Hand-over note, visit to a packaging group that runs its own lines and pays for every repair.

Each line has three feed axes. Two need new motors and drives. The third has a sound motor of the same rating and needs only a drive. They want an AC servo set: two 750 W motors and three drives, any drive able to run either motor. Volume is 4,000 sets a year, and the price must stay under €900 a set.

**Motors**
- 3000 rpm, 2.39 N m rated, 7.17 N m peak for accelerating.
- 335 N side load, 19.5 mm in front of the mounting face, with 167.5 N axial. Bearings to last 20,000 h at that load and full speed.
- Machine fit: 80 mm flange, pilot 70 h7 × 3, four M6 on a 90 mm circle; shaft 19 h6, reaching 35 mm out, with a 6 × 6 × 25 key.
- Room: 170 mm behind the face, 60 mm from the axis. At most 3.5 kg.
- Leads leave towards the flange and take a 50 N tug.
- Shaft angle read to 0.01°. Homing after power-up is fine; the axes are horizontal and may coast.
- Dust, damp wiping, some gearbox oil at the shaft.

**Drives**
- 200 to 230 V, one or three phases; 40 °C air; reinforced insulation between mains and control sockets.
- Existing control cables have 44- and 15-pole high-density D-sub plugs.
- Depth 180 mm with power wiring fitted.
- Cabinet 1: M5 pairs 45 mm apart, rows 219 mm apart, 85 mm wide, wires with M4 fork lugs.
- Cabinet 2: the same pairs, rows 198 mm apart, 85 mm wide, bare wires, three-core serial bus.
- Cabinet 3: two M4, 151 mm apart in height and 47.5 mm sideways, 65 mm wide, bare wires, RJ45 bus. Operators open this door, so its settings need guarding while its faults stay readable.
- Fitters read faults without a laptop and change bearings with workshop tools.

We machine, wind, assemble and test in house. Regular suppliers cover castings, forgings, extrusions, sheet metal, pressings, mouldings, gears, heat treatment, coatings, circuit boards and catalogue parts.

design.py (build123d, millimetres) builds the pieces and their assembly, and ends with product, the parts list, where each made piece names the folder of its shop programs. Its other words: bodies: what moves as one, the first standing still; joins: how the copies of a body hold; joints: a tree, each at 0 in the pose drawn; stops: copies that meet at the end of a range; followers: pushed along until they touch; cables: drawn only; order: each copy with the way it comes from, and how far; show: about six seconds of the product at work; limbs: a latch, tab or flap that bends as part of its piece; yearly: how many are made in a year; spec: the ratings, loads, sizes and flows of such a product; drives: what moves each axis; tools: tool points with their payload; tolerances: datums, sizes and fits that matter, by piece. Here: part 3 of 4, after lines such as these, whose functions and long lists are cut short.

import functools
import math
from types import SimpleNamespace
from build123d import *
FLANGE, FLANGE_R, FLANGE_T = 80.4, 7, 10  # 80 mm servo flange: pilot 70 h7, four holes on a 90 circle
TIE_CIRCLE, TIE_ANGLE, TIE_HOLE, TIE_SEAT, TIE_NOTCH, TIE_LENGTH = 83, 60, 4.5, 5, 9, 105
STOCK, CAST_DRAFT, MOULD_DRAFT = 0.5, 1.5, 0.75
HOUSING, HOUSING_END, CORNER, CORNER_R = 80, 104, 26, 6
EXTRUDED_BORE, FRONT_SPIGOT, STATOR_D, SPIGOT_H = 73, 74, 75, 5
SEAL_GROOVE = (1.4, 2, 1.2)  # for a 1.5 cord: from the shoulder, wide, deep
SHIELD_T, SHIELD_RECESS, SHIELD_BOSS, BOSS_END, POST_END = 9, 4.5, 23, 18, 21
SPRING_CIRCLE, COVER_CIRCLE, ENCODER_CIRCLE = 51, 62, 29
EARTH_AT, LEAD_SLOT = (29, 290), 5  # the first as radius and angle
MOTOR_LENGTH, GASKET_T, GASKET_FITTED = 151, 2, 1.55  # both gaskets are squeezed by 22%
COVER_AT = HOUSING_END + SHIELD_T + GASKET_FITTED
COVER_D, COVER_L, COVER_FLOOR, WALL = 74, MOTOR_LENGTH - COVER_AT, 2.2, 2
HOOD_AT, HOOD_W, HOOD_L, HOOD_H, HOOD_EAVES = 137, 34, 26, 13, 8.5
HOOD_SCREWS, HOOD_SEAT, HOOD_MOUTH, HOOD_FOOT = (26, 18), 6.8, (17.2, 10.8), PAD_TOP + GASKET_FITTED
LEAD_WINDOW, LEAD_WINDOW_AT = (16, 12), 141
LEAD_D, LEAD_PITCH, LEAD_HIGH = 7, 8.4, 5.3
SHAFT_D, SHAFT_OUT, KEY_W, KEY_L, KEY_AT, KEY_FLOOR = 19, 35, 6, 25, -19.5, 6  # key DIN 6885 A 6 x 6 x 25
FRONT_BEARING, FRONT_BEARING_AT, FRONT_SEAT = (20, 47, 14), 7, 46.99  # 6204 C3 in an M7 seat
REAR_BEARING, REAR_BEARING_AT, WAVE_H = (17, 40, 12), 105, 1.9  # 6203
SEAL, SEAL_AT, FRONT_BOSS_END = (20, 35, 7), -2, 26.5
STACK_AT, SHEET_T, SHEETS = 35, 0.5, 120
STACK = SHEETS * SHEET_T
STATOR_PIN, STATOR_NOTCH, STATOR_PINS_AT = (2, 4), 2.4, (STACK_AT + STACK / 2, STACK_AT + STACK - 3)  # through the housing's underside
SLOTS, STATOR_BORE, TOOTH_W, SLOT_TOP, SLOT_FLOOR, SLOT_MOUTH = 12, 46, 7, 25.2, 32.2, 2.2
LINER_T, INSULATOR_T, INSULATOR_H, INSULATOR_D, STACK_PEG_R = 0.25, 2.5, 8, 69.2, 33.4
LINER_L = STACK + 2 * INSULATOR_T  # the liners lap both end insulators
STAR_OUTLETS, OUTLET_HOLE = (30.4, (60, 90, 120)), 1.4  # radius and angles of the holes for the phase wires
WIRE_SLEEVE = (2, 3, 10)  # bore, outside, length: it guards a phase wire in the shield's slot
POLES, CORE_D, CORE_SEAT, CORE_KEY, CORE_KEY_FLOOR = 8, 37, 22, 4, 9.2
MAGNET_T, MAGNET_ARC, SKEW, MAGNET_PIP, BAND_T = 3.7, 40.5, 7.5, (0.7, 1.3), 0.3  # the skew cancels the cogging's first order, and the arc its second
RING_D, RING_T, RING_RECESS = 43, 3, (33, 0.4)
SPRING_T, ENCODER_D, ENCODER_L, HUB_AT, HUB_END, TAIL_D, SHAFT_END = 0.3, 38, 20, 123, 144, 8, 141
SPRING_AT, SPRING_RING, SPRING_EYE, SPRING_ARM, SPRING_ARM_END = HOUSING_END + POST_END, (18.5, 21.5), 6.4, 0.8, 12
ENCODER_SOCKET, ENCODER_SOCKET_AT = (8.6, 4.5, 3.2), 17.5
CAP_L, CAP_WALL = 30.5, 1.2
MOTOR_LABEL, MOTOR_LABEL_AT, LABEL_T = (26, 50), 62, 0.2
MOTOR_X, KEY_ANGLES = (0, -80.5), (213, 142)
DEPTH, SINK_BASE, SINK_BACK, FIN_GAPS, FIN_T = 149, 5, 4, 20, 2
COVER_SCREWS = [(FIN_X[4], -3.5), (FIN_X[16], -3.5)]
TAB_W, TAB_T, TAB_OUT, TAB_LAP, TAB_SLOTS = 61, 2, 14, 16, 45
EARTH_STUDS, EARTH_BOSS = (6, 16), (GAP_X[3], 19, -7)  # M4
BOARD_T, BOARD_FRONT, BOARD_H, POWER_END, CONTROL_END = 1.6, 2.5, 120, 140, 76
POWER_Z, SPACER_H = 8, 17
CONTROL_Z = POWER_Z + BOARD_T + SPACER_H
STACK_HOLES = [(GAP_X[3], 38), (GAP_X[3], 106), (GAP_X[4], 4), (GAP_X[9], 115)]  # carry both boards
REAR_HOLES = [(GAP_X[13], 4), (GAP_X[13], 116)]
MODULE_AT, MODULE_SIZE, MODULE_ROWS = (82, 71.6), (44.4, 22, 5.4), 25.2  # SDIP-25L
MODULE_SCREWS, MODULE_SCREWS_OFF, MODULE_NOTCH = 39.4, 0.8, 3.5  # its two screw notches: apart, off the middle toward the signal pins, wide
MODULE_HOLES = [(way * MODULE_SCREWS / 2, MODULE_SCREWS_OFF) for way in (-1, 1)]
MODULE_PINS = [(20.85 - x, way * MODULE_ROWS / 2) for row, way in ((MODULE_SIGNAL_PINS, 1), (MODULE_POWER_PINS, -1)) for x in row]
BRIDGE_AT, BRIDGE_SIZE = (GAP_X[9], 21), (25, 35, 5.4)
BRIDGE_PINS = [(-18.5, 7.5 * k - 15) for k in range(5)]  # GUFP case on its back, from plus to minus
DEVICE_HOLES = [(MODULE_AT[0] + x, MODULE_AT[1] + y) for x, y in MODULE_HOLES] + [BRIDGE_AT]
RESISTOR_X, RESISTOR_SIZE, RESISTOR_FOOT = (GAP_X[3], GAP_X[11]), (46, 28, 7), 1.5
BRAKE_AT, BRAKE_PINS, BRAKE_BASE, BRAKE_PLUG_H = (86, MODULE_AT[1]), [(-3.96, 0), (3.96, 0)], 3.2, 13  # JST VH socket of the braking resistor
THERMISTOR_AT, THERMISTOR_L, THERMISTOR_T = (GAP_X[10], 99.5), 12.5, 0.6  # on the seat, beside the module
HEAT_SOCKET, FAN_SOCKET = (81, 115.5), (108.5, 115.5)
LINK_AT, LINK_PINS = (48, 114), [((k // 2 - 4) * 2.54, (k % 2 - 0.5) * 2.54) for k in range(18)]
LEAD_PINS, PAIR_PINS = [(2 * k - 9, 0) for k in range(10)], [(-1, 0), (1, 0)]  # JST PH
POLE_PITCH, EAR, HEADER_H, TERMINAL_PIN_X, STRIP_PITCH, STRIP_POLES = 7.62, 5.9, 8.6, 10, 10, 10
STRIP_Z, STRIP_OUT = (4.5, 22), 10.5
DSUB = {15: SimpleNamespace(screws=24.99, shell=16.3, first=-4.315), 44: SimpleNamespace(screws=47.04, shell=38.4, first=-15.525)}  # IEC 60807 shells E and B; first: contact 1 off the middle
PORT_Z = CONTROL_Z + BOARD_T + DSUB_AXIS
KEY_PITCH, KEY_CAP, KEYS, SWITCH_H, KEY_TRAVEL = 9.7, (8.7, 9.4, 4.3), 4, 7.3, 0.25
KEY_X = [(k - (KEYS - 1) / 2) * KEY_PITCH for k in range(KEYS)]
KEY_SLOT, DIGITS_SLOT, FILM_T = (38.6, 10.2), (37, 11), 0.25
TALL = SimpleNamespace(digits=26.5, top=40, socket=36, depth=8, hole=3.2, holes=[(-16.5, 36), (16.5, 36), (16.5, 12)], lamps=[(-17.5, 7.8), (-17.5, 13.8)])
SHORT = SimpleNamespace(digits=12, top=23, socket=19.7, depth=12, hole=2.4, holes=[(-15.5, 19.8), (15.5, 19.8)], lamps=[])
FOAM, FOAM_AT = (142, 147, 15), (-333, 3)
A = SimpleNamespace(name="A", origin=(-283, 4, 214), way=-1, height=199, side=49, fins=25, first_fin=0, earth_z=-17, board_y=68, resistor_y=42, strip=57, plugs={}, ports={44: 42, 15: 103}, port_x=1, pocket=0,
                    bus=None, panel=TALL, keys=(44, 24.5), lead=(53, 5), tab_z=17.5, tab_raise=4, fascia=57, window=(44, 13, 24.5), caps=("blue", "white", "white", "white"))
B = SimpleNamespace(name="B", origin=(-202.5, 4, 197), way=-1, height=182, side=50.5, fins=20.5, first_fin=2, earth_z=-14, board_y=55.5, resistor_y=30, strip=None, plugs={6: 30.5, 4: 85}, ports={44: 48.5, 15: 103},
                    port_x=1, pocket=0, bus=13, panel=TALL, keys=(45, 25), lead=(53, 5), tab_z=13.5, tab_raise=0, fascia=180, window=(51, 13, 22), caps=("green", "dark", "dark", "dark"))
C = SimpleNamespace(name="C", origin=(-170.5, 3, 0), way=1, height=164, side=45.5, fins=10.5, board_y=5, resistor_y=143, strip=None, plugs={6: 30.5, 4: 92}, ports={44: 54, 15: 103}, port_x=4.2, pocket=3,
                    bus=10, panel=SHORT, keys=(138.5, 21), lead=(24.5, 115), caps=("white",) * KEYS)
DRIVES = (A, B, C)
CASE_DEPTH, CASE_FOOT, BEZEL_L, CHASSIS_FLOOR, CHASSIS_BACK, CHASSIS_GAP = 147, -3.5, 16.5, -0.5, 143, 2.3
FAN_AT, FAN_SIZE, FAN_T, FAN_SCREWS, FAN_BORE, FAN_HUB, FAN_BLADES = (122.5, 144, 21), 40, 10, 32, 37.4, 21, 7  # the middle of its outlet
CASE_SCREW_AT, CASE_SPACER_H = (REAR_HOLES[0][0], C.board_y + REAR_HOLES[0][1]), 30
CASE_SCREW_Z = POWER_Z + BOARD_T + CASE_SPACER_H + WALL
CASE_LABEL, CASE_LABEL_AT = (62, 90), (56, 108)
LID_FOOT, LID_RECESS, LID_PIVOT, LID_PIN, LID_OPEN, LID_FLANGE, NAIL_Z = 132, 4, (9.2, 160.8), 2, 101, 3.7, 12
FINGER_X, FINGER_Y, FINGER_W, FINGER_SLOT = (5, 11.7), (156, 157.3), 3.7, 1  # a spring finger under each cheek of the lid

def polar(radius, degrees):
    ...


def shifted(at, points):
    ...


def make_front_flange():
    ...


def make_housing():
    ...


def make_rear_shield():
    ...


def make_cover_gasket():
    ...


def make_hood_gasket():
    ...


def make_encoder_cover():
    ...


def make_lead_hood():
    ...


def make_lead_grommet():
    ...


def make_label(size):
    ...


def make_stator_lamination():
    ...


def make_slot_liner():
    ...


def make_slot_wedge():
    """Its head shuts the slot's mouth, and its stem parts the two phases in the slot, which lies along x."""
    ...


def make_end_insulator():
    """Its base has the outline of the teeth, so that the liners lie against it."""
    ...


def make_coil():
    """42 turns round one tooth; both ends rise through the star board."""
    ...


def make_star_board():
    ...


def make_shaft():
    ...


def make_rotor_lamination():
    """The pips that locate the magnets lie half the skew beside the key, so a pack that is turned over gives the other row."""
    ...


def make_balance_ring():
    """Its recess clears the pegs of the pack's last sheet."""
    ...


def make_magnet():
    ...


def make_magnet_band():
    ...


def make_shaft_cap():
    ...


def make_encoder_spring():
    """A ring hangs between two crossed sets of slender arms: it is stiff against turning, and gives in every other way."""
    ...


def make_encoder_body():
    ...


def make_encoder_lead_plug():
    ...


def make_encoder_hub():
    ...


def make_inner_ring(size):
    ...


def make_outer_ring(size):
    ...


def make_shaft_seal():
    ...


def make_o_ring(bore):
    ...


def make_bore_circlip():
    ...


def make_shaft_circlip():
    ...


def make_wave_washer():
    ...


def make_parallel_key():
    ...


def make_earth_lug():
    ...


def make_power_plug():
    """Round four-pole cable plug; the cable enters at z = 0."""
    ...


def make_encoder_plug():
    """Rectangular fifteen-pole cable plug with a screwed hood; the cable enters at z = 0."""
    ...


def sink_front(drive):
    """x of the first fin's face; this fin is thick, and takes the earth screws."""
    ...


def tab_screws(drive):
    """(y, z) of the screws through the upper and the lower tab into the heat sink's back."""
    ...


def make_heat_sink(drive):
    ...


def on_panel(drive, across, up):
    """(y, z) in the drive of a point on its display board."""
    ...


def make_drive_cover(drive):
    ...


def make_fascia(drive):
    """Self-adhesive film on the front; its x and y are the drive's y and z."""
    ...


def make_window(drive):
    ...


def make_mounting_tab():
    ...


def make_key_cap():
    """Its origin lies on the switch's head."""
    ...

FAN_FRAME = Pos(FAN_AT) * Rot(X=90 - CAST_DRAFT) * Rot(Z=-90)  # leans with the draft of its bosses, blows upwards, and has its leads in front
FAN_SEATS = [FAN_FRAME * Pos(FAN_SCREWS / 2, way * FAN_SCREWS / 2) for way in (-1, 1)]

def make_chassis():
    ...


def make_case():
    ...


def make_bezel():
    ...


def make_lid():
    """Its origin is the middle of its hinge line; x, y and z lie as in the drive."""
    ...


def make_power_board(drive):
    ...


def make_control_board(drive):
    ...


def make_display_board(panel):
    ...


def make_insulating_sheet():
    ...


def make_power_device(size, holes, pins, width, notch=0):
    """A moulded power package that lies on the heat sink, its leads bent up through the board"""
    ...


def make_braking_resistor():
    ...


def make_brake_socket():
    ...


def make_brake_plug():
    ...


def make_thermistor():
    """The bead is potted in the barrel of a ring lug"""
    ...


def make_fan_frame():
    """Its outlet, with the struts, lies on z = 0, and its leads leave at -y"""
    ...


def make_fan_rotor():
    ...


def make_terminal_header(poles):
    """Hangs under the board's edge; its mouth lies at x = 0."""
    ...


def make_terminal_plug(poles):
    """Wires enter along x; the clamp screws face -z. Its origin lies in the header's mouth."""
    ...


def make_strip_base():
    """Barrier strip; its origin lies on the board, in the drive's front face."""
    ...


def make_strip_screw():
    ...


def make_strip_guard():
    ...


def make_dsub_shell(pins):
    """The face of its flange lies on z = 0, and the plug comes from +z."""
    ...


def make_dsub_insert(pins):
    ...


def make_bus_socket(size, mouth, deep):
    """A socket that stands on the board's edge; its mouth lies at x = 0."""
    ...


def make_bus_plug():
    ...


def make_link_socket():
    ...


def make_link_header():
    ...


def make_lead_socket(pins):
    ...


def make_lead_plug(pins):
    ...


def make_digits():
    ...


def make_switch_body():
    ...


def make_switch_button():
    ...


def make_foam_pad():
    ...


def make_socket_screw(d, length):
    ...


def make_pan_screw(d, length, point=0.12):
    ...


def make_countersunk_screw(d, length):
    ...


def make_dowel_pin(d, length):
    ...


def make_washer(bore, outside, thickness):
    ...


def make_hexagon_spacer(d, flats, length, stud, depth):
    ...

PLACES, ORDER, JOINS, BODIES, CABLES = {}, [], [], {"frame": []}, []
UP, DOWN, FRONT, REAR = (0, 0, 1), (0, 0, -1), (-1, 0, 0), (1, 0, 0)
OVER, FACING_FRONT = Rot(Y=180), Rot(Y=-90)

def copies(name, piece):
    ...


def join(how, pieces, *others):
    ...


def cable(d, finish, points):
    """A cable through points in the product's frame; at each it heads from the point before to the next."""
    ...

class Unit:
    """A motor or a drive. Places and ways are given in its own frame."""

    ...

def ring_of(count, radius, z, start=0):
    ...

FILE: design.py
def build_motor(number):
    motor = Unit(str(number + 1), Plane((MOTOR_X[number], 0, FLANGE / 2), x_dir=(-1, 0, 0), z_dir=(0, 1, 0)).location)
    rotor, turned, stack_end, teeth = f"rotor {motor.name}", Rot(Z=KEY_ANGLES[number]), STACK_AT + STACK, [Rot(Z=360 * k / SLOTS) for k in range(SLOTS)]
    star_at, shield_back, socket_at = stack_end + INSULATOR_H, HOUSING_END + SHIELD_T, SPRING_AT + SPRING_T + ENCODER_SOCKET_AT
    lead_y, jacket, middle = HOOD_FOOT + LEAD_HIGH, LEAD_WINDOW_AT - LEAD_WINDOW[1] / 2, STACK_AT + STACK / 2

    def pack(group, name, foot, count, way, body=None):
        """The die stacks its sheets and presses each one's pegs into the next, so that the pack leaves the press as one."""
        motor.start(group)
        sheets = [motor.put(name, foot * Pos(Z=k * SHEET_T), way=way, travel=2, body=body)[0] for k in range(count)]
        JOINS.extend([a, b, "press"] for a, b in zip(sheets, sheets[1:]))
        return sheets

    sheets = pack("stator", "Stator lamination", Pos(Z=STACK_AT), SHEETS, UP)
    insulators = motor.put("End insulator", Pos(Z=STACK_AT) * OVER, way=DOWN, travel=5) + motor.put("End insulator", Pos(Z=stack_end), travel=5)
    liners = motor.put("Slot liner", *[tooth * Pos(Z=STACK_AT - INSULATOR_T) for tooth in teeth], travel=LINER_L + INSULATOR_H)
    coils = motor.put("Coil", *[tooth * Pos(Z=middle) for tooth in teeth], in_place="wound")
    wedges = motor.put("Slot wedge", *[tooth * Rot(Z=180 / SLOTS) * Pos(Z=STACK_AT - INSULATOR_T) for tooth in teeth], travel=LINER_L + INSULATOR_H)
    star, = motor.put("Star board", Pos(Z=star_at), travel=5)
    JOINS.extend([*pair, "glue"] for pair in [(insulators[0], sheets[0]), (insulators[1], sheets[-1]), *zip(liners, coils), *zip(wedges, coils)])  # impregnating varnish
    join("solder", coils, star)
    join("glue", motor.put("Wire sleeve", *[Pos(*polar(STAR_OUTLETS[0], angle), star_at + BOARD_T) for angle in STAR_OUTLETS[1]], travel=5), star)  # varnished with the winding
    motor.start("housing")
    housing, = motor.put("Housing", Pos(Z=FLANGE_T))
    pins = motor.put("Stator pin", *[Pos(0, 0.1 - HOUSING / 2, z) * Rot(X=-90) for z in STATOR_PINS_AT], way=(0, -1, 0), travel=6)
    join("press", pins, housing)
    motor.fit("stator", travel=HOUSING_END - STACK_AT + INSULATOR_H + 2)
    join("press", sheets[::20], housing)
    label = motor.put("Motor label", Pos(0, HOUSING / 2, MOTOR_LABEL_AT) * Rot(X=-90), way=(0, 1, 0), travel=5)
    join("glue", label, housing)

    halves = (("front pack", turned * Pos(Z=middle) * Rot(X=180), DOWN), ("rear pack", turned * Pos(Z=middle), UP))
    packs = [pack(group, "Rotor lamination", foot, SHEETS // 2, way, rotor) for group, foot, way in halves]
    motor.start("rotor")
    shaft, = motor.put("Shaft", turned, body=rotor)
    rings = motor.put("Balance ring", Pos(Z=STACK_AT - RING_T), travel=SHAFT_END - STACK_AT + 5, body=rotor)
    rows = []
    for (group, _, _), sheets in zip(halves, packs):
        motor.fit(group, travel=SHAFT_END - STACK_AT + 2)
        join("glue", sheets[10::20], shaft)
    rings += motor.put("Balance ring", Pos(Z=stack_end + RING_T) * OVER, travel=SHAFT_END - stack_end + 2, body=rotor)
    for row in range(2):  # each tile is laid between two rows of pips
        poles = [KEY_ANGLES[number] + (row - 0.5) * SKEW + 360 * (k + 0.5) / POLES for k in range(POLES)]
        rows.append([motor.put("Magnet", Rot(Z=pole - MAGNET_ARC / 2) * Pos(Z=STACK_AT + row * STACK / 2), way=(*polar(1, pole), 0), travel=6, body=rotor)[0] for pole in poles])
    magnets = rows[0] + rows[1]
    join("press", rings, shaft)
    for tiles, ring in zip(rows, rings):
        join("glue", tiles, ring)  # a tile's main bond is to the edges of the sixty sheets under it, 390 mm2 in all
    band = motor.put("Magnet band", Pos(Z=STACK_AT), in_place="wound", body=rotor)
    join("glue", band, *magnets)
    inner = motor.stand("Rear bearing inner ring", Pos(Z=REAR_BEARING_AT), body=rotor)
    motor.step(inner + motor.stand("Rear bearing outer ring", Pos(Z=REAR_BEARING_AT)), travel=SHAFT_END - REAR_BEARING_AT + 2)
    join("press", inner, shaft)

    motor.start("shield")
    motor.put("Rear shield", Pos(Z=HOUSING_END))
    motor.put("Rear O-ring", Pos(Z=HOUSING_END - SEAL_GROOVE[0] - SEAL_GROOVE[1] / 2), way=DOWN, travel=6)
    motor.put("Wave washer", Pos(Z=REAR_BEARING_AT + REAR_BEARING[2]), way=DOWN, travel=22)
    lug = Pos(*polar(*EARTH_AT), shield_back) * Rot(Z=EARTH_AT[1] - 103)
    motor.put("Earth lug", lug, travel=15)
    motor.put("Earth lock washer", lug * Pos(Z=0.75), travel=15)
    motor.put("Earth screw", lug * Pos(Z=0.75 + 0.9), travel=20)

    motor.start("encoder")
    encoder = motor.stand("Encoder", Pos(Z=SPRING_AT + SPRING_T))
    motor.step(encoder + motor.stand("Encoder hub", turned * Pos(Z=HUB_AT), body=rotor))
    motor.put("Encoder spring", Pos(Z=SPRING_AT), way=DOWN, travel=5)
    motor.put("Spring screw", *[place * OVER for place in ring_of(2, ENCODER_CIRCLE / 2, SPRING_AT, 90)], way=DOWN, travel=10)

    motor.start("motor")
    flange, = motor.put("Front flange", Pos())
    motor.put("Front O-ring", Pos(Z=FLANGE_T + SEAL_GROOVE[0] + SEAL_GROOVE[1] / 2), travel=18)
    inner, outer = motor.stand("Front bearing inner ring", Pos(Z=FRONT_BEARING_AT), body=rotor), motor.stand("Front bearing outer ring", Pos(Z=FRONT_BEARING_AT))
    motor.step(inner + outer, travel=22)
    clip = motor.put("Bore circlip", Pos(Z=FRONT_BEARING_AT + FRONT_BEARING[2]), travel=8)
    motor.fit("rotor", travel=SHAFT_OUT + FRONT_BOSS_END + 2)
    shaft_clip = motor.put("Shaft circlip", turned * Pos(Z=FRONT_BEARING_AT - 1.2), way=DOWN, travel=SHAFT_OUT + 10, body=rotor)
    seal = motor.put("Shaft seal", Pos(Z=SEAL_AT), way=DOWN, travel=SHAFT_OUT + 8)
    join("press", inner, shaft)
    join("press", outer + seal, flange)
    join("snap", clip, flange)
    join("snap", shaft_clip, shaft)
    motor.fit("housing", travel=SHAFT_END)
    motor.fit("shield", travel=SHAFT_END - HOUSING_END + SPIGOT_H + 2)
    motor.put("Tie screw", *[place * OVER for place in ring_of(4, TIE_CIRCLE / 2, TIE_SEAT, TIE_ANGLE)], way=DOWN, travel=TIE_LENGTH + 10)
    motor.fit("encoder", travel=22)
    motor.put("Hub lock washer", Pos(Z=HUB_END), travel=5, body=rotor)
    motor.put("Hub screw", turned * Pos(Z=HUB_END + 1), travel=15, body=rotor)
    motor.put("Spring screw", *ring_of(2, SPRING_CIRCLE / 2, SPRING_AT + SPRING_T), travel=30)
    join("press", motor.put("Encoder lead plug", Pos(0, ENCODER_D / 2 - ENCODER_SOCKET[1], socket_at), way=(0, 1, 0), travel=8), *encoder)
    motor.put("Cover gasket", Pos(Z=COVER_AT - GASKET_T), travel=38)
    motor.put("Encoder cover", Pos(Z=COVER_AT), travel=36)
    motor.put("Sealing washer", *ring_of(4, COVER_CIRCLE / 2, COVER_AT + COVER_FLOOR, 45), travel=40)
    motor.put("Cover screw", *ring_of(4, COVER_CIRCLE / 2, COVER_AT + COVER_FLOOR + 0.5, 45), travel=45)
    hood = Pos(0, HOOD_FOOT, HOOD_AT) * Rot(X=-90)
    motor.put("Hood gasket", hood * Pos(Z=-GASKET_T), way=(0, 1, 0), travel=5)
    motor.put("Lead grommet", Pos(0, HOOD_FOOT, HOOD_AT - HOOD_L / 2) * OVER, way=(0, 1, 0), travel=5)
    motor.put("Lead hood", hood, way=(0, 1, 0), travel=15)
    motor.put("Hood screw", *[hood * Pos(x * HOOD_SCREWS[0] / 2, y * HOOD_SCREWS[1] / 2, HOOD_SEAT) for x in (-1, 1) for y in (-1, 1)], way=(0, 1, 0), travel=22)
    key = motor.put("Parallel key", turned * Pos(KEY_FLOOR, 0, KEY_AT) * Rot(Y=90), way=(*polar(1, KEY_ANGLES[number]), 0), travel=8, body=rotor)
    cap = motor.put("Shaft cap", turned * Pos(Z=-SHAFT_OUT - CAP_WALL), way=DOWN, travel=CAP_L + 2, body=rotor)
    join("press", key + cap, shaft)  # the soft shipping cap only clings, and comes off before use
    motor.finish("motor")

    # The cores run from the star board through the shield and the cover's pad into the hood, where the jackets begin.
    def into_hood(x, y):
        radius = (lead_y - y) / 2
        return [(x, y + radius - dy, jacket + 2 + dz) for dy, dz in (polar(radius, 30 * k) for k in range(7))] + [(x, lead_y, jacket)]

    for angle, x, colour in zip(STAR_OUTLETS[1], (-1.5, -3.2, -4.9), ("brown", "black", "grey")):
        pad = polar(STAR_OUTLETS[0], angle)
        sweep = [(pad[0] + share * (x - pad[0]), pad[1] + share * (28 - pad[1]), station) for share, station in ((0.15, 120), (0.6, 126), (1, jacket - 2))]
        motor.wire(1.6, f"{colour} plastic", (*pad, star_at + BOARD_T), (*pad, shield_back), (*pad, shield_back + 3), *sweep, *into_hood(x, 28))
    tail = (lug * Pos(10, 0, 1.7)).position
    motor.wire(1.6, "green plastic", tuple(tail), (*polar(28, 260), 116.5), (*polar(26, 252), 121), (*polar(24, 246), 127), (*polar(22.5, 228), 132), (*polar(22.5, 205), 134.5), (*polar(22.5, 178), 136), (*polar(22.5, 150), 138),
               (*polar(23, 125), 141), (-9, 26, 144), (-7, 32, 145), (-6.5, 38, 144.5), (-6.4, lead_y - 1.5, 142), (-6.2, lead_y + 0.5, 138), (-6, lead_y + 0.5, jacket))
    reach = socket_at - jacket
    bend = [(LEAD_PITCH / 2, lead_y - reach + dy, jacket + dz) for dz, dy in (polar(reach, 22.5 * k) for k in range(5))]
    motor.wire(2.5, "black rubber", (0, ENCODER_D / 2 + 2, socket_at), (0.5, 24, socket_at), (3.7, 33, socket_at), *bend, (LEAD_PITCH / 2, lead_y, jacket - 2))
    for way, name, (entry, heading, side), bundle in zip((-1, 1), ("Power plug", "Encoder plug"), PLUGS[number], BUNDLES[number]):
        plug = Unit("", Plane(entry, x_dir=Vector(heading).cross(Vector(side)), z_dir=heading).location)
        ORDER.append({"put": plug.stand(name, Pos()), "from": list(UP), "travel": 150})
        cable(LEAD_D, "black rubber", [motor.point(way * LEAD_PITCH / 2, lead_y, z) for z in (jacket, jacket - 8, jacket - 15)] + bundle + [plug.point(0, 0, -6), plug.point(0, 0, 8)])
    cable(1.2, "black plastic", TWIST_TIES[number])
    return SimpleNamespace(unit=motor, rotor=rotor, flange=flange, shaft=shaft, coil=coils[0], magnet=magnets[0])


BUNDLES = [
    [[(8, 98, 86), (11, 72, 88), (13, 48, 86), (9, 33, 85), (0, 21, 85), (-9, 17, 89), (-11, 19, 102), (-5, 24, 112), (2, 31, 107), (7, 40, 98), (13, 44, 90), (22, 30, 88), (30, 23, 91)],
     [(-6, 98, 85), (-6, 76, 90), (-10, 62, 106), (-1, 52, 112), (11, 34, 108), (16, 22, 102), (28, 12, 88), (40, 9, 78), (42, 20, 84), (32, 28, 91), (22, 26, 102), (17, 38, 108), (5, 56, 112), (8, 72, 107), (10, 95, 99), (-2, 110, 94)]],
    [[(-75, 100, 86), (-76, 80, 90), (-80, 52, 88), (-82, 25, 89), (-80, 11, 99), (-76, 20, 108), (-72, 44, 113), (-70, 79, 109), (-70, 107, 107), (-70, 130, 105), (-64, 138, 98), (-59, 122, 90), (-61, 90, 93), (-65, 66, 90),
      (-66, 43, 88), (-66, 14, 87), (-64, 2, 95), (-62, 11, 107), (-62, 36, 110), (-62, 69, 104), (-62, 97, 101), (-63, 128, 99), (-78, 142, 98), (-96, 136, 97)],
     [(-85, 100, 86), (-87, 80, 91), (-90, 52, 92), (-90, 35, 104), (-88, 39, 116), (-84, 57, 120), (-80, 81, 112), (-78, 96, 106), (-80, 97, 97), (-86, 78, 99), (-100, 50, 96), (-102, 33, 101), (-100, 38, 111), (-96, 56, 117),
      (-90, 84, 109), (-86, 102, 96)]]]
TWIST_TIES = [[(15, 32, 112), (21, 35, 111), (23, 38, 106), (16, 37, 102), (8, 33, 103), (7, 30, 109), (14, 32, 112.5)],
              [(-68, 62, 117), (-58, 62, 106), (-61, 62, 88), (-75, 62, 85), (-91, 62, 87), (-101, 62, 98), (-99, 62, 118), (-84, 62, 124), (-69, 63, 117)]]
PLUGS = [[((31, 36, 94.5), (-0.1, 1, 0), (0, 0, 1)), ((-14, 103, 88.4), (0, -1, 0), (0, 0, 1))],
         [((-103, 118, 94.5), (0, -1, 0), (0, 0, 1)), ((-87, 117, 99), (0.3, 0.5, 0.8), (0.7, -0.7, 0.2))]]


def display_frame(drive):
    """The back of the display board, at the middle of its keys."""
    return Plane((drive.panel.depth + BOARD_T, *drive.keys), x_dir=(0, 0, drive.way), z_dir=FRONT).location


def pair_sockets(drive):
    return [HEAT_SOCKET, FAN_SOCKET] if drive is C else [HEAT_SOCKET]


def build_boards(unit, drive):
    """The three boards with what is soldered to them; each is a group."""
    board, top = Pos(0, drive.board_y, 0), POWER_Z + BOARD_T
    unit.start("power board")
    power, = unit.put(f"Power board {drive.name}", board * Pos(Z=POWER_Z))
    pairs = unit.put("Two-pole socket", *[board * Pos(*at, top) for at in pair_sockets(drive)], travel=5)
    soldered = pairs + unit.put("Brake socket", board * Pos(*BRAKE_AT, top), travel=5)
    for poles, y in drive.plugs.items():
        soldered += unit.put(f"Terminal header {poles}", board * Pos(0, y, POWER_Z), way=DOWN, travel=6)
    if drive.strip:
        floor = [board * Pos(-3, drive.strip + (k - (STRIP_POLES - 1) / 2) * STRIP_PITCH, sum(STRIP_Z) / 2 - 0.75) * FACING_FRONT for k in range(STRIP_POLES)]
        soldered += unit.put("Barrier strip", board * Pos(0, drive.strip, top), travel=20)
        join("press", unit.put("Strip terminal", *floor, way=FRONT, travel=12), soldered[-1])
    soldered += unit.put("Link socket", board * Pos(*LINK_AT, top), travel=5)
    join("solder", soldered, power)

    unit.start("control board")
    top = CONTROL_Z + BOARD_T
    control, = unit.put(f"Control board {drive.name}", board * Pos(Z=CONTROL_Z))
    soldered, ports = unit.put("Link header", board * Pos(*LINK_AT, CONTROL_Z), way=DOWN, travel=5), {}
    for pins, y in drive.ports.items():
        ports[pins] = board * Plane((drive.port_x, y, PORT_Z), x_dir=(0, -1, 0), z_dir=FRONT).location
        soldered += unit.step(unit.stand(f"D-sub insert {pins}", ports[pins]) + unit.stand(f"D-sub shell {pins}", ports[pins]), travel=6)[:1]
    if drive.bus:
        soldered += unit.put("Bus header" if drive is B else "Bus jack", board * Pos(0 if drive is B else 0.8, drive.bus, top), travel=5)
    soldered += unit.put("Lead socket", board * Pos(*drive.lead, top), travel=5)
    join("solder", soldered, control)

    unit.start("display")
    back, face = display_frame(drive), display_frame(drive) * Pos(Z=BOARD_T)
    display, = unit.put("Display board" if drive.panel is TALL else "Short display board", back)
    soldered = unit.put("Digits", face * Pos(Y=drive.panel.digits), way=FRONT, travel=5)
    socket = back * Pos(Y=drive.panel.socket) * OVER
    soldered += unit.put("Lead socket", socket, way=REAR, travel=5)
    join("press", unit.put("Lead plug", socket * Pos(Z=1.5), way=REAR, travel=8), soldered[-1])
    keys = []
    for k, (x, colour) in enumerate(zip(KEY_X, drive.caps)):
        key = f"key {drive.name}{k + 1}"
        switch, button = unit.stand("Key switch", face * Pos(X=x)), unit.stand("Key plunger", face * Pos(X=x), body=key)
        unit.step(switch + button, FRONT, 6)
        join("press", unit.put(f"Key cap, {colour}", face * Pos(x, 0, SWITCH_H), way=FRONT, travel=5, body=key), *button)
        soldered += switch
        keys.append({"name": key, "type": "slide", "on": "frame", "moves": key, "at": unit.point(*(face * Pos(x, 0, SWITCH_H)).position), "axis": unit.heading(REAR), "range": [0, KEY_TRAVEL]})
    join("solder", soldered, display)
    return SimpleNamespace(power=power, pairs=pairs, ports=ports, keys=keys, socket=socket)


def stack_boards(unit, drive, boards, seat):
    """Everything that is screwed to the heat sink's seat."""
    def at(places, z):
        return [Pos(x, drive.board_y + y, z) for x, y in places]

    top = POWER_Z + BOARD_T
    join("glue", unit.put("Insulating sheet", Pos(0, drive.board_y, CHASSIS_FLOOR if drive is C else 0), travel=50), seat)
    unit.put("Braking resistor", Pos(sum(RESISTOR_X) / 2, drive.resistor_y), travel=50)
    unit.put("Thermistor", *at([THERMISTOR_AT], 0), travel=50)
    unit.put("Board screw", *[Pos(x, drive.resistor_y, RESISTOR_FOOT) for x in RESISTOR_X], *at([THERMISTOR_AT], THERMISTOR_T), travel=55)
    if drive is not C:
        unit.put("Short spacer", *at(STACK_HOLES + REAR_HOLES, 0), travel=55)
    # The power devices lie on the seat, and their leads slide freely in the board; they are soldered only when all these screws are tight.
    devices = unit.put("Inverter module", *at([MODULE_AT], 0), travel=50) + unit.put("Rectifier bridge", *at([BRIDGE_AT], 0), travel=50)
    unit.fit("power board", travel=50)
    unit.put("Board screw", *at(REAR_HOLES[1:] if drive is C else REAR_HOLES, top), travel=45)
    if drive is C:
        unit.put("Case spacer", Pos(*CASE_SCREW_AT, top), travel=45)
    unit.put("Long spacer", *at(STACK_HOLES, top), travel=45)
    unit.put("Device screw", *at(DEVICE_HOLES, MODULE_SIZE[2]), travel=55)
    join("solder", devices, boards.power)
    join("press", unit.put("Brake plug", *at([BRAKE_AT], top + BRAKE_BASE), travel=40), f"Brake socket-{len(PLACES['Brake socket'])}")
    JOINS.extend([*pair, "press"] for pair in zip(unit.put("Two-pole plug", *at(pair_sockets(drive), top + 1.5), travel=40), boards.pairs))
    unit.fit("control board", travel=40)
    unit.put("Board screw", *at(STACK_HOLES, CONTROL_Z + BOARD_T), travel=30)
    join("press", unit.put("Lead plug", *at([drive.lead], CONTROL_Z + BOARD_T + 1.5), travel=25), f"Lead socket-{len(PLACES['Lead socket']) - 1}")


def fit_plugs(unit, drive, boards):
    """Jack screws, earth screws and terminal plugs go on from outside."""
    unit.put("Jack screw", *[port * Pos(way * DSUB[pins].screws / 2, 0, drive.port_x - drive.pocket) for pins, port in boards.ports.items() for way in (-1, 1)], way=FRONT)
    studs = [Pos(EARTH_BOSS) * OVER] if drive is C else [Pos(sink_front(drive), drive.height - up, drive.earth_z) * FACING_FRONT for up in EARTH_STUDS]
    unit.put("Earth washer", *studs, way=DOWN if drive is C else FRONT)  # on a face that is masked from the coat
    unit.put("Earth terminal screw", *[stud * Pos(Z=0.8) for stud in studs], way=DOWN if drive is C else FRONT)
    for poles, y in drive.plugs.items():
        mouth = Pos(0, drive.board_y + y, POWER_Z - HEADER_H / 2)
        unit.put(f"Terminal plug {poles}", mouth, way=FRONT, travel=15)
        unit.put("Plug screw", *[mouth * Pos(-4, way * ((poles - 1) * POLE_PITCH / 2 + EAR)) * FACING_FRONT for way in (-1, 1)], way=FRONT)


def drive_unit(drive):
    return Unit(drive.name, Plane(drive.origin, x_dir=(0, 1, 0), z_dir=(drive.way, 0, 0)).location)


def wire_drive(unit, drive, boards):
    (x, y), top = shifted((0, drive.board_y), [drive.lead])[0], CONTROL_Z + BOARD_T + 8
    middle = drive.board_y + (BOARD_H + 8 if drive is C else -12)
    for pin, _ in LEAD_PINS:  # the display's ten cores, with a loop that lets the front be drawn off far enough to unplug them
        end, reach = (boards.socket * Pos(pin, 0, 8)).position, x + (48 if drive is C else 60)
        loop = [(along * reach, middle + across * (end.Y - middle), 28 + 0.55 * (end.Z - drive.keys[1])) for along, across in ((0.75, 0.12), (0.93, 0.25), (1, 0.5), (0.9, 0.78), (0.6, 0.95))]
        unit.wire(1, "white plastic", (x + pin, y, top), (x + pin, y, top + 1.5), (x + pin, y + 3 * drive.way, top + 4.5), (x + 4 + 0.7 * pin, middle, top + 1), *loop, (end.X + 6, end.Y, end.Z), tuple(end))
    top, edge, away = POWER_Z + BOARD_T, drive.board_y + (BOARD_H if drive is C else 0), drive.way
    for k, (x, y) in enumerate(shifted((BRAKE_AT[0], drive.board_y + BRAKE_AT[1]), BRAKE_PINS)):  # the resistor's leads rise round the board's edge to their plug
        start, lane, plug = (sum(RESISTOR_X) / 2 + RESISTOR_SIZE[0] / 2, drive.resistor_y + away * (8 + 3 * k), 4), 89 + 2.5 * k, top + BRAKE_BASE + BRAKE_PLUG_H
        unit.wire(1.8, "white rubber", start, (start[0] + 4 + k, start[1], 4.5), (lane, drive.resistor_y + away, 7.5), (lane, edge + 7 * away, 10), (lane, edge + 2.5 * away, 19), (lane, edge - 4 * away, 31.5),
                  (lane, edge - 16 * away, 35), (x, y + 14 * away, plug + 9), (x, y + 7 * away, plug + 9), (x, y + 2 * away, plug + 7), (x, y, plug + 2), (x, y, plug))
    (x, y), (plug_x, plug_y), edge = *shifted((0, drive.board_y), [THERMISTOR_AT, HEAT_SOCKET]), drive.board_y + BOARD_H
    for pin, _ in PAIR_PINS:
        unit.wire(1, "black plastic", (x + 0.6 * pin, y + THERMISTOR_L, 2), (x + 0.6 * pin, y + THERMISTOR_L + 2, 2), (plug_x + pin, edge + 0.5, 4), (plug_x + pin, edge + 2.5, top), (plug_x + pin, edge + 2.5, top + 9),
                  (plug_x + pin, (edge + 2.5 + plug_y) / 2, top + 12.5), (plug_x + pin, plug_y, top + 9), (plug_x + pin, plug_y, top + 8))


def build_sheet_metal_drive(drive):
    unit = drive_unit(drive)
    boards, film = build_boards(unit, drive), Plane((0, 0, 0), x_dir=(0, 1, 0), z_dir=REAR).location
    unit.start("cover")
    cover, = unit.put(f"Cover {drive.name}", Pos())
    posts = [on_panel(drive, *hole) for hole in drive.panel.holes]
    join("press", unit.put("Clinch standoff", *[Pos(0, y, z) * Rot(Y=90) for y, z in posts], way=FRONT, travel=10), cover)
    fascia, = unit.put(f"Fascia {drive.name}", film * Pos(Z=-FILM_T), way=FRONT, travel=5)
    window = unit.put(f"Window {drive.name}", film * Pos(on_panel(drive, 0, drive.panel.digits)[0], drive.window[2], -2 * FILM_T), way=FRONT, travel=5)
    join("glue", [cover] + window, fascia)
    unit.fit("display", REAR, DEPTH + 5)
    unit.put("Board screw", *[Pos(drive.panel.depth + BOARD_T, y, z) * Rot(Y=90) for y, z in posts], way=REAR, travel=DEPTH)

    unit.start("drive")
    sink, = unit.put(f"Heat sink {drive.name}", Pos())
    upper, lower = Plane((DEPTH, -drive.tab_raise, drive.tab_z), x_dir=UP, z_dir=REAR), Plane((DEPTH, drive.height, drive.tab_z), x_dir=DOWN, z_dir=REAR)
    unit.put("Mounting tab", upper.location, lower.location, way=REAR, travel=5)
    unit.put("Tab screw", *[Pos(DEPTH + TAB_T - 0.04, y, z) * Rot(Y=90) for y, z in tab_screws(drive)], way=REAR, travel=10)
    stack_boards(unit, drive, boards, sink)
    unit.fit("cover", FRONT, DEPTH + 15)
    for y, way in ((0, -1), (drive.height, 1)):  # the washers' teeth bite through the powder coat, and earth the cover
        seats = [Pos(x, y, z) * Rot(X=-90 * way) for x, z in COVER_SCREWS]
        unit.put("Toothed washer", *seats, way=(0, way, 0), travel=5)
        unit.put("Case screw", *[seat * Pos(Z=0.4) for seat in seats], way=(0, way, 0))
    fit_plugs(unit, drive, boards)
    if drive.bus:
        join("press", unit.put("Bus plug", Pos(0, drive.board_y + drive.bus, CONTROL_Z + BOARD_T + 3.6), way=FRONT, travel=15), "Bus header-1")
    else:
        join("snap", unit.put("Strip guard", Pos(1 - STRIP_OUT, drive.board_y + drive.strip, sum(STRIP_Z) / 2) * FACING_FRONT, way=FRONT, travel=8), "Barrier strip-1")
    unit.finish("drive")
    join("rests", [cover], "Foam pad-1")
    wire_drive(unit, drive, boards)
    return SimpleNamespace(keys=boards.keys)

def build_moulded_drive():
    unit = drive_unit(C)
    boards, hinge = build_boards(unit, C), (*LID_PIVOT, (CASE_FOOT + C.side) / 2)
    unit.start("bezel")
    bezel, = unit.put("Bezel", Pos())
    unit.fit("display", REAR, 25)
    unit.put("Display screw", *[Pos(SHORT.depth + BOARD_T, *on_panel(C, *hole)) * Rot(Y=90) for hole in SHORT.holes], way=REAR)
    lid, = unit.put("Lid", Pos(hinge), way=FRONT, travel=15, body="lid")
    for z, way in ((CASE_FOOT, DOWN), (C.side - 2 * WALL, UP)):
        join("press", unit.put("Lid pin", Pos(*LID_PIVOT, z), way=way, travel=6, body="lid"), lid)
    unit.start("drive")
    chassis, = unit.put("Chassis", Pos())
    fan = unit.step(unit.stand("Fan frame", FAN_FRAME) + unit.stand("Fan rotor", FAN_FRAME, body="fan"), travel=50)
    unit.put("Fan screw", *[seat * Pos(Z=FAN_T) for seat in FAN_SEATS], way=(0, *polar(1, 180 - CAST_DRAFT)))
    stack_boards(unit, C, boards, chassis)
    case, = unit.put("Case", Pos(), travel=52)
    unit.put("Case screw", Pos(*CASE_SCREW_AT, CASE_SCREW_Z))
    unit.fit("bezel", FRONT, 32)
    join("snap", [chassis, bezel], case)
    join("snap", [bezel], chassis)
    join("glue", unit.put("Drive label", Pos(*CASE_LABEL_AT, C.side - 0.4), travel=5), case)
    fit_plugs(unit, C, boards)
    unit.finish("drive")
    wire_drive(unit, C, boards)
    (x, y), plug = shifted((0, C.board_y), [FAN_SOCKET])[0], POWER_Z + BOARD_T + 8
    for (pin, _), colour in zip(PAIR_PINS, ("red", "black")):
        channel = [tuple((FAN_FRAME * Pos(0.6 * pin, -reach, 0.6)).position) for reach in (FAN_HUB / 2, FAN_SIZE / 2)]
        side, z = channel[1][0] - 4, channel[1][2]
        unit.wire(1.2, f"{colour} plastic", *channel, (side, FAN_AT[1] - 5, z), (side, FAN_AT[1] - 12, z + 1), (side + 5, y + 6, plug + 7 - pin), (x + pin - 1, y + 1.5, plug + 5), (x + pin, y, plug + 1), (x + pin, y, plug))
    joints = [{"name": "lid", "type": "hinge", "on": "frame", "moves": "lid", "at": unit.point(*hinge), "axis": unit.heading(DOWN), "range": [0, LID_OPEN], "holds_by": [lid, "lid finger 1"]},
              {"name": "fan", "type": "hinge", "on": "frame", "moves": "fan", "at": unit.point(*FAN_AT), "axis": unit.heading((0, *polar(1, 180 - CAST_DRAFT)))}]
    fingers = [{"name": f"lid finger {k + 1}", "of": bezel, "box": [[LID_RECESS + WALL + 0.1, FINGER_Y[0] - 0.1, z - 0.1], [FINGER_X[1] + 0.1, FINGER_Y[1] + 1.32, z + FINGER_W + 0.1]],
                "at": unit.point(FINGER_X[0] + 0.5, sum(FINGER_Y) / 2, z), "axis": unit.heading(DOWN), "range": [0, 4.3]} for k, z in enumerate((CASE_FOOT, C.side - FINGER_W))]
    return SimpleNamespace(keys=boards.keys, joints=joints, fingers=fingers, fan=fan)


PLACES["Foam pad"] = [Pos(*FOAM_AT)]
ORDER.append({"put": ["Foam pad-1"]})
UNITS = [build_sheet_metal_drive(A), build_sheet_metal_drive(B), build_moulded_drive()]
MOTORS = [build_motor(number) for number in range(len(MOTOR_X))]

if __name__ == "__main__":
    assembly = Compound(children=[
        *copies("Front flange", make_front_flange()),  # Front flange
        *copies("Housing", make_housing()),  # Housing
        *copies("Rear shield", make_rear_shield()),  # Rear shield
        *copies("Cover gasket", make_cover_gasket()),  # Cover gasket
        *copies("Encoder cover", make_encoder_cover()),  # Encoder cover
        *copies("Lead hood", make_lead_hood()),  # Lead hood
        *copies("Hood gasket", make_hood_gasket()),  # Hood gasket
        *copies("Lead grommet", make_lead_grommet()),  # Lead grommet
        *copies("Motor label", make_label(MOTOR_LABEL)),  # Motor label
        *copies("Stator lamination", make_stator_lamination()),  # Stator lamination
        *copies("Slot liner", make_slot_liner()),  # Slot liner
        *copies("Slot wedge", make_slot_wedge()),  # Slot wedge
        *copies("End insulator", make_end_insulator()),  # End insulator
        *copies("Coil", make_coil()),  # Coil
        *copies("Star board", make_star_board()),  # Star board
        *copies("Wire sleeve", make_washer(*WIRE_SLEEVE)),  # Wire sleeve
        *copies("Shaft", make_shaft()),  # Shaft
        *copies("Rotor lamination", make_rotor_lamination()),  # Rotor lamination
        *copies("Balance ring", make_balance_ring()),  # Balance ring
        *copies("Magnet", make_magnet()),  # Magnet
        *copies("Magnet band", make_magnet_band()),  # Magnet band
        *copies("Shaft cap", make_shaft_cap()),  # Shaft cap
        *copies("Parallel key", make_parallel_key()),  # Parallel key
        *copies("Front bearing inner ring", make_inner_ring(FRONT_BEARING)),  # Front bearing inner ring
        *copies("Front bearing outer ring", make_outer_ring(FRONT_BEARING)),  # Front bearing outer ring
        *copies("Rear bearing inner ring", make_inner_ring(REAR_BEARING)),  # Rear bearing inner ring
        *copies("Rear bearing outer ring", make_outer_ring(REAR_BEARING)),  # Rear bearing outer ring
        *copies("Bore circlip", make_bore_circlip()),  # Bore circlip
        *copies("Shaft circlip", make_shaft_circlip()),  # Shaft circlip
        *copies("Wave washer", make_wave_washer()),  # Wave washer
        *copies("Shaft seal", make_shaft_seal()),  # Shaft seal
        *copies("Front O-ring", make_o_ring(FRONT_SPIGOT - 3)),  # Front O-ring
        *copies("Rear O-ring", make_o_ring(STATOR_D - 3)),  # Rear O-ring
        *copies("Encoder", make_encoder_body()),  # Encoder
        *copies("Encoder hub", make_encoder_hub()),  # Encoder hub
        *copies("Encoder lead plug", make_encoder_lead_plug()),  # Encoder lead plug
        *copies("Encoder spring", make_encoder_spring()),  # Encoder spring
        *copies("Earth lug", make_earth_lug()),  # Earth lug
        *copies("Power plug", make_power_plug()),  # Power plug
        *copies("Encoder plug", make_encoder_plug()),  # Encoder plug
        *copies("Stator pin", make_dowel_pin(*STATOR_PIN)),  # Stator pin
        *copies("Hub lock washer", make_washer(3.1, 5.6, 1)),  # Hub lock washer
        *copies("Earth lock washer", make_washer(4.1, 7.6, 0.9)),  # Earth lock washer
        *copies("Sealing washer", make_washer(3.1, 6, 0.5)),  # Sealing washer
        *copies("Tie screw", make_socket_screw(4, TIE_LENGTH)),  # Tie screw
        *copies("Hub screw", make_socket_screw(3, 10)),  # Hub screw
        *copies("Spring screw", make_pan_screw(3, 5)),  # Spring screw
        *copies("Cover screw", make_pan_screw(3, 8)),  # Cover screw
        *copies("Earth screw", make_pan_screw(4, 6)),  # Earth screw
        *copies("Hood screw", make_pan_screw(2.2, 13, point=0.8)),  # Hood screw
        *copies("Heat sink A", make_heat_sink(A)),  # Heat sink A
        *copies("Heat sink B", make_heat_sink(B)),  # Heat sink B
        *copies("Cover A", make_drive_cover(A)),  # Cover A
        *copies("Cover B", make_drive_cover(B)),  # Cover B
        *copies("Fascia A", make_fascia(A)),  # Fascia A
        *copies("Fascia B", make_fascia(B)),  # Fascia B
        *copies("Window A", make_window(A)),  # Window A
        *copies("Window B", make_window(B)),  # Window B
        *copies("Mounting tab", make_mounting_tab()),  # Mounting tab
        *copies("Chassis", make_chassis()),  # Chassis
        *copies("Case", make_case()),  # Case
        *copies("Bezel", make_bezel()),  # Bezel
        *copies("Lid", make_lid()),  # Lid
        *copies("Lid pin", make_dowel_pin(LID_PIN, 2 * WALL)),  # Lid pin
        *copies("Drive label", make_label(CASE_LABEL)),  # Drive label
        *copies("Key cap, white", make_key_cap()),  # Key cap, white
        *copies("Key cap, blue", make_key_cap()),  # Key cap, blue
        *copies("Key cap, green", make_key_cap()),  # Key cap, green
        *copies("Key cap, dark", make_key_cap()),  # Key cap, dark
        *copies("Insulating sheet", make_insulating_sheet()),  # Insulating sheet
        *copies("Power board A", make_power_board(A)),  # Power board A
        *copies("Power board B", make_power_board(B)),  # Power board B
        *copies("Power board C", make_power_board(C)),  # Power board C
        *copies("Control board A", make_control_board(A)),  # Control board A
        *copies("Control board B", make_control_board(B)),  # Control board B
        *copies("Control board C", make_control_board(C)),  # Control board C
        *copies("Display board", make_display_board(TALL)),  # Display board
        *copies("Short display board", make_display_board(SHORT)),  # Short display board
        *copies("Inverter module", make_power_device(MODULE_SIZE, MODULE_HOLES, MODULE_PINS, 0.7, MODULE_NOTCH)),  # Inverter module
        *copies("Rectifier bridge", make_power_device(BRIDGE_SIZE, [(0, 0)], BRIDGE_PINS, 0.9)),  # Rectifier bridge
        *copies("Braking resistor", make_braking_resistor()),  # Braking resistor
        *copies("Terminal header 6", make_terminal_header(6)),  # Terminal header 6
        *copies("Terminal header 4", make_terminal_header(4)),  # Terminal header 4
        *copies("Terminal plug 6", make_terminal_plug(6)),  # Terminal plug 6
        *copies("Terminal plug 4", make_terminal_plug(4)),  # Terminal plug 4
        *copies("Barrier strip", make_strip_base()),  # Barrier strip
        *copies("Strip terminal", make_strip_screw()),  # Strip terminal
        *copies("Strip guard", make_strip_guard()),  # Strip guard
        *copies("D-sub shell 44", make_dsub_shell(44)),  # D-sub shell 44
        *copies("D-sub shell 15", make_dsub_shell(15)),  # D-sub shell 15
        *copies("D-sub insert 44", make_dsub_insert(44)),  # D-sub insert 44
        *copies("D-sub insert 15", make_dsub_insert(15)),  # D-sub insert 15
        *copies("Bus header", make_bus_socket((9.2, 12.2, 7.2), (10.4, 5), 6.5)),  # Bus header
        *copies("Bus plug", make_bus_plug()),  # Bus plug
        *copies("Bus jack", make_bus_socket((15.5, 15.8, 13.2), (11.8, 8.5), 12)),  # Bus jack
        *copies("Link socket", make_link_socket()),  # Link socket
        *copies("Link header", make_link_header()),  # Link header
        *copies("Lead socket", make_lead_socket(LEAD_PINS)),  # Lead socket
        *copies("Lead plug", make_lead_plug(LEAD_PINS)),  # Lead plug
        *copies("Two-pole socket", make_lead_socket(PAIR_PINS)),  # Two-pole socket
        *copies("Two-pole plug", make_lead_plug(PAIR_PINS)),  # Two-pole plug
        *copies("Brake socket", make_brake_socket()),  # Brake socket
        *copies("Brake plug", make_brake_plug()),  # Brake plug
        *copies("Thermistor", make_thermistor()),  # Thermistor
        *copies("Fan frame", make_fan_frame()),  # Fan frame
        *copies("Fan rotor", make_fan_rotor()),  # Fan rotor
        *copies("Fan screw", make_pan_screw(3, 16)),  # Fan screw
        *copies("Digits", make_digits()),  # Digits
        *copies("Key switch", make_switch_body()),  # Key switch
        *copies("Key plunger", make_switch_button()),  # Key plunger
        *copies("Short spacer", make_hexagon_spacer(3, 5.5, POWER_Z, 4, 6)),  # Short spacer
        *copies("Long spacer", make_hexagon_spacer(3, 5.5, SPACER_H, 6, 6)),  # Long spacer
        *copies("Case spacer", make_hexagon_spacer(3, 5.5, CASE_SPACER_H, 6, 6)),  # Case spacer
        *copies("Jack screw", make_hexagon_spacer(2.84, 4.75, 4.8, 4.8, 4)),  # Jack screw
        *copies("Clinch standoff", make_washer(3, 4.2, TALL.depth)),  # Clinch standoff
        *copies("Board screw", make_pan_screw(3, 6)),  # Board screw
        *copies("Tab screw", make_countersunk_screw(3, 6)),  # Tab screw
        *copies("Toothed washer", make_washer(3.2, 6, 0.4)),  # Toothed washer
        *copies("Case screw", make_pan_screw(3, 6)),  # Case screw
        *copies("Device screw", make_pan_screw(3, 10)),  # Device screw
        *copies("Plug screw", make_pan_screw(2, 8)),  # Plug screw
        *copies("Display screw", make_pan_screw(2.2, 6.5, point=0.8)),  # Display screw
        *copies("Earth terminal screw", make_pan_screw(4, 6)),  # Earth terminal screw
        *copies("Earth washer", make_washer(4.3, 9, 0.8)),  # Earth washer
        *copies("Foam pad", make_foam_pad()),  # Foam pad
    ])


def made(folder, material, finish, **words):
    return {"folder": folder, "material": material, "finish": finish, **words}


def bought(name, material, finish, grams, **words):
    return {"bought": name, "material": material, "finish": finish, "grams": grams, **words}


def thread(d, pitch, start, end, male=False):
    return {"male": male, "d": d, "pitch": pitch, "from": list(start), "to": list(end)}


def limits(diameter, station, size):
    return {"features": [{"at": [0, diameter / 2, station], "size": size}]}


def spacer_threads(d, pitch, length, stud, depth):
    return [thread(d, pitch, (0, 0, 0), (0, 0, -stud), male=True), thread(d, pitch, (0, 0, length), (0, 0, length - depth))]


def terminal_pieces(poles):
    ears = [way * ((poles - 1) * POLE_PITCH / 2 + EAR) for way in (-1, 1)]
    return {f"Terminal header {poles}": bought(f"terminal header, 7.62 pitch, {poles} poles, flanged, 400 V 15 A", "PA6", "#b9b7b0 plastic", 0.9 * poles,
                                               threads=[thread(2, 0.4, (0, y, -HEADER_H / 2), (8, y, -HEADER_H / 2)) for y in ears]),
            f"Terminal plug {poles}": bought(f"screw terminal plug, 7.62 pitch, {poles} poles, flanged, 400 V 15 A", "PA6", "#b9b7b0 plastic", 2.2 * poles)}


def dsub_pieces(pins):
    name = f"D-sub socket, high density, {pins} poles, right angle"
    nuts = [thread(2.84, 0.635, (way * DSUB[pins].screws / 2, 0, 0), (way * DSUB[pins].screws / 2, 0, -5)) for way in (-1, 1)]
    return {f"D-sub shell {pins}": bought(name, "steel", "nickel", 2 + pins / 10, threads=nuts), f"D-sub insert {pins}": bought(name, "PBT", "black plastic", 2 + pins / 6)}


LOCATING_BEARING = "deep groove ball bearing 6204-2Z/C3, 20 x 47 x 14"  # of its 13 to 28 microns of play, the two fits take 13
ENCODER = "absolute encoder, 17 bit, RS-485, 5 V 0.1 A, 38 mm, blind hollow shaft 8, own bearings"
STRIP = "barrier terminal strip, 10 pitch, 10 poles, 300 V 20 A, right angle, with clear guard"
SWITCH = "tact switch 6 x 6 x 7.3, square head, 1.6 N, 12 V 50 mA"
BUS_PORT = "pluggable terminal block, 3.5 pitch, 3 poles, header and plug"
DISPLAY_LEAD = "JST PH connector, 10 poles, header and crimp housing"
PAIR_LEAD = "JST PH connector, 2 poles, header and crimp housing"
BRAKE_LEAD = "JST VH connector, 2 poles at 7.92 pitch, 10 A, header and crimp housing"
FAN = "axial fan with brushless motor, 40 x 40 x 10, 5 V 0.18 A, 11 m3/h"

# Rails, in each drive:
#   mains 200 to 230 V, 3.7 A on three phases or 7.5 A on one: terminals L1, L2, L3 -> ceramic 10 A fuses -> bridge -> precharge resistor and 10 A relay -> bus
#                       the processor shuts the relay when the bus has charged, and opens it when the mains sense stops pulsing
#   bus 310 V, 940 uF: inverter module (600 V 18 A, tripped by its shunt) -> terminals U, V, W -> the motor's power lead (4 x 0.75 mm2; 3 A, 9 A peak)
#                      brake transistor -> brake plug -> braking resistor, 50 ohm 25 W; with that plug pulled, terminals P and B take an outside one of 50 ohm or more
#   15 V, 0.67 A, from a supply module on the bus: the 5 V converter, gate drivers, precharge relay, and, through a 5 V regulator, the modulator that sends the bus voltage as a pulse width
#   5 V, 2 A, from the 15 V, behind 6.6 mm of reinforced insulation, and earthed: current sensors, optocouplers, the A, B and Z line driver,
#             display (ten-core lead), encoder (15-pole socket -> encoder lead, RS-485) and drive C's fan (two-pole plug); together 0.65 A
#   3.3 V, 0.2 A, from the 5 V: processor, memory, transceivers, and the thermistor that is screwed to the heat sink (two-pole plug)
#   24 V, from the machine, on the 44-pole socket: five isolated inputs of 5 mA, and four Darlington outputs of 50 mA
#   earth: M4 screws on the heat sink or chassis -> cover; both earth terminals reach it by pours on four layers and two posts of the power board
# The module, the bridge and the resistor lie on thermal paste. The motors have no holding brake. An outside stop button opens the mains contactor
# and the enable input on the 44-pole socket. The leads lie coiled and unplugged, as the sets are sold; in the machine,
# extension cables of the needed length join their plugs to the terminals and the 15-pole socket.
product = {
    "name": "AC servo set: two 750 W motors and three drives",
    "yearly": 4000,
    "pieces": {
        "Front flange": made("front_flange", "aluminium A380", "aluminium", inside="black paint"),  # black all over but for its turned face and seats
        "Housing": made("housing", "aluminium 6063-T6", "black paint"),
        "Rear shield": made("rear_shield", "aluminium A380", "black paint"),
        "Cover gasket": made("cover_gasket", "rubber NBR", "black rubber"),
        "Hood gasket": made("hood_gasket", "rubber NBR", "black rubber"),
        "Encoder cover": made("encoder_cover", "PC V0", "#e2401f plastic"),
        "Lead hood": made("lead_hood", "PA6-GF30", "black plastic"),
        "Lead grommet": made("lead_grommet", "rubber NBR", "black rubber"),
        "Motor label": made("motor_label", "PET", "#3a3d44 plastic"),
        "Stator lamination": made("stator_lamination", "electrical steel M400-50A", "steel"),
        "End insulator": made("end_insulator", "PBT-GF30", "white plastic"),
        "Star board": made("star_board", "FR4", "green"),
        "Shaft": made("shaft", "steel C45", "bright steel"),
        "Rotor lamination": made("rotor_lamination", "electrical steel M400-50A", "steel"),
        "Balance ring": made("balance_ring", "brass C360", "brass"),
        "Shaft cap": made("shaft_cap", "LDPE", "#d9dadf plastic"),  # translucent
        "Encoder spring": made("encoder_spring", "stainless spring steel 301", "stainless steel", flexible=True),  # a tether: it takes the encoder's drag torque and lies flat, without preload
        "Slot liner": bought("aramid slot liner 0.25", "card", "#e8dcb8 plastic", 0.3),
        "Slot wedge": bought("aramid slot wedge and phase separator 0.25, folded", "card", "#e8dcb8 plastic", 0.25),
        "Wire sleeve": bought("silicone sleeving 2 x 0.5, 4 kV, cut to 10", "silicone", "white rubber", 0.05),
        "Coil": bought("enamelled copper winding wire 0.6, 42 turns", "copper", "copper", 16.9),
        "Magnet": bought("arc magnet NdFeB N42SH, 30 x 14.4 x 3.7, magnetised parallel", "NdFeB", "nickel", 11.9),
        "Magnet band": bought("glass-fibre banding tape 0.3, epoxy", "glass fibre", "#d8d2a8 plastic", 4.5),
        "Parallel key": bought("parallel key DIN6885 A 6 x 6 x 25, steel C45", "steel C45", "bright steel", 6.7),
        "Front bearing inner ring": bought(LOCATING_BEARING, "steel", "bright steel", 40),
        "Front bearing outer ring": bought(LOCATING_BEARING, "steel", "bright steel", 66),
        "Rear bearing inner ring": {"bought": "BEARING 6203"},
        "Rear bearing outer ring": {"bought": "BEARING 6203"},
        "Bore circlip": bought("bore circlip DIN 472 47 x 1.75, groove 49.5 x 1.85", "spring steel", "blackened spring steel", 6.5),
        "Shaft circlip": bought("shaft circlip DIN 471 20 x 1.2, groove 19 x 1.3", "spring steel", "blackened spring steel", 1.3),
        "Wave washer": bought("wave spring washer for bearing 6203, 39.6 x 33.2 x 0.5, free height 3, 70 N at 1.9", "spring steel", "bright steel", 1.4, flexible=True),
        "Shaft seal": bought("rotary shaft seal 20 x 35 x 7, type A, nbr", "rubber", "black rubber", 10),
        "Front O-ring": {"bought": "ORING 71x1.5"},
        "Rear O-ring": {"bought": "ORING 72x1.5"},
        "Encoder": bought(ENCODER, "aluminium", "dark grey plastic", 45, threads=[thread(3, 0.5, (0, way * ENCODER_CIRCLE / 2, 0), (0, way * ENCODER_CIRCLE / 2, 6)) for way in (-1, 1)]),
        "Encoder hub": bought(ENCODER, "stainless steel", "bright steel", 12),
        "Earth lug": bought("ring terminal 1.5 mm2, M4", "copper, tinned", "tin", 0.6),
        "Power plug": bought("round cable plug, 4 poles, 250 V 15 A", "PA6", "black plastic", 28),
        "Encoder plug": bought("rectangular cable plug, 15 poles, with hood", "PA6", "black plastic", 16),
        "Tie screw": bought(f"socket cap tie screw M4 x {TIE_LENGTH}, 8.8, with locking patch", "steel", "zinc steel", 11.4, threads=[thread(4, 0.7, (0, 0, 20 - TIE_LENGTH), (0, 0, -TIE_LENGTH), male=True)]),
        "Encoder lead plug": bought("crimp housing, 4 poles, 2 pitch, keyed", "PA6", "white plastic", 0.2),
        "Stator pin": {"bought": "ISO2338 2x4", "finish": "blackened steel"},  # pressed in with sealant
        "Hub lock washer": bought("spring lock washer M3, DIN 7980, square section, 3.1 x 5.6 x 1", "zinc steel", "zinc steel", 0.1),
        "Earth lock washer": bought("spring lock washer M4, DIN 127 B, 4.1 x 7.6 x 0.9", "zinc steel", "zinc steel", 0.2),
        "Sealing washer": bought("nylon washer M3, 3.1 x 6 x 0.5", "PA6", "white plastic", 0.02),
        "Hub screw": {"bought": "ISO4762 M3x10"},  # this and the next are set with thread locker
        "Spring screw": {"bought": "ISO7045 M3x5"},
        "Cover screw": {"bought": "ISO7045 M3x8"},  # with a dry nylon locking patch, which does the cover no harm
        "Earth screw": {"bought": "ISO7045 M4x6"},
        "Hood screw": {"bought": "TAPPING 2.2x13"},
        "Heat sink A": made("heat_sink_a", "aluminium 6063-T6", "aluminium"),
        "Heat sink B": made("heat_sink_b", "aluminium 6063-T6", "aluminium"),
        "Cover A": made("cover_a", "steel DC01", "#2b2c30 paint"),
        "Cover B": made("cover_b", "steel DC01", "#2b2c30 paint"),
        "Fascia A": made("fascia_a", "PC", "#242428 plastic"),
        "Fascia B": made("fascia_b", "PC", "#242428 plastic"),
        "Window A": made("window_a", "PC", "#8e1a1c plastic"),  # both windows are tinted film that the digits shine through
        "Window B": made("window_b", "PC", "#1c1416 plastic"),
        "Mounting tab": made("mounting_tab", "structural steel S355", "#2b2c30 paint"),
        "Chassis": made("chassis", "aluminium A380", "#a4a6a9 paint"),
        "Case": made("case", "PC-ABS V0", "#222226 plastic"),
        "Bezel": made("bezel", "PC-ABS V0", "#222226 plastic"),
        "Lid": made("lid", "PC", "#2a2426 plastic"),  # smoked, so that the digits shine through
        "Drive label": made("drive_label", "PET", "white plastic"),
        **{f"Key cap, {name}": made("key_cap", "ABS", f"{colour} plastic") for name, colour in (("white", "#d4d6d6"), ("blue", "#5fb0c4"), ("green", "#2fa052"), ("dark", "#4a2a22"))},
        "Insulating sheet": made("insulating_sheet", "PC V0", "black plastic"),
        **{f"{kind} board {drive.name}": made(f"{kind.lower()}_board_{drive.name.lower()}", "FR4", "green") for kind in ("Power", "Control") for drive in DRIVES},
        "Display board": made("display_board", "FR4", "green"),
        "Short display board": made("short_display_board", "FR4", "green"),
        "Inverter module": bought("IGBT inverter module STGIPS20K60, 600 V 18 A", "epoxy", "black plastic", 14),
        "Rectifier bridge": bought("three-phase bridge rectifier GUO40-08NO1, 800 V 40 A", "epoxy", "black plastic", 9),
        "Braking resistor": bought("aluminium-housed braking resistor, 50 ohm 25 W, with thermal fuse", "aluminium", "aluminium", 25),
        **terminal_pieces(6), **terminal_pieces(4),
        "Barrier strip": bought(STRIP, "PA6", "black plastic", 26),
        "Strip terminal": bought(STRIP, "brass", "nickel", 2.2),
        "Strip guard": bought(STRIP, "PC", "clear", 2),
        **dsub_pieces(44), **dsub_pieces(15),
        "Bus header": bought(BUS_PORT, "PA6", "#3f9e62 plastic", 1),
        "Bus plug": bought(BUS_PORT, "PA6", "#3f9e62 plastic", 2.5),
        "Bus jack": bought("RJ45 jack, right angle", "PBT", "black plastic", 3),
        "Link socket": bought("pin socket 2 x 9, 2.54 pitch", "PBT", "black plastic", 1.3),
        "Link header": bought("long pin header 2 x 9, 2.54 pitch", "brass", "gold", 1.6),
        "Lead socket": bought(DISPLAY_LEAD, "PA6", "white plastic", 0.5),
        "Lead plug": bought(DISPLAY_LEAD, "PA6", "white plastic", 0.5),
        "Two-pole socket": bought(PAIR_LEAD, "PA6", "white plastic", 0.1),
        "Two-pole plug": bought(PAIR_LEAD, "PA6", "white plastic", 0.1),
        "Brake socket": bought(BRAKE_LEAD, "PA6", "white plastic", 0.7),
        "Brake plug": bought(BRAKE_LEAD, "PA6", "white plastic", 1),
        "Thermistor": bought("NTC thermistor 10 k in a ring lug M3, insulated for 1.5 kV", "copper, tinned", "tin", 0.6),
        "Fan frame": bought(FAN, "PBT", "black plastic", 9.9),
        "Fan rotor": bought(FAN, "PBT", "dark grey plastic", 6.8),
        "Fan screw": {"bought": "ISO7045 M3x16"},
        "Digits": bought("LED display, five digits, 7.6 high, red, common cathode, surface mount", "epoxy", "#401012 plastic", 3),
        "Key switch": bought(SWITCH, "PA6", "black plastic", 0.25),
        "Key plunger": bought(SWITCH, "PA6", "black plastic", 0.05),
        "Short spacer": bought("male-female hexagon standoff M3 x 8 + 4, 5.5 across flats, brass", "brass", "brass", 1.7, threads=spacer_threads(3, 0.5, POWER_Z, 4, 6)),
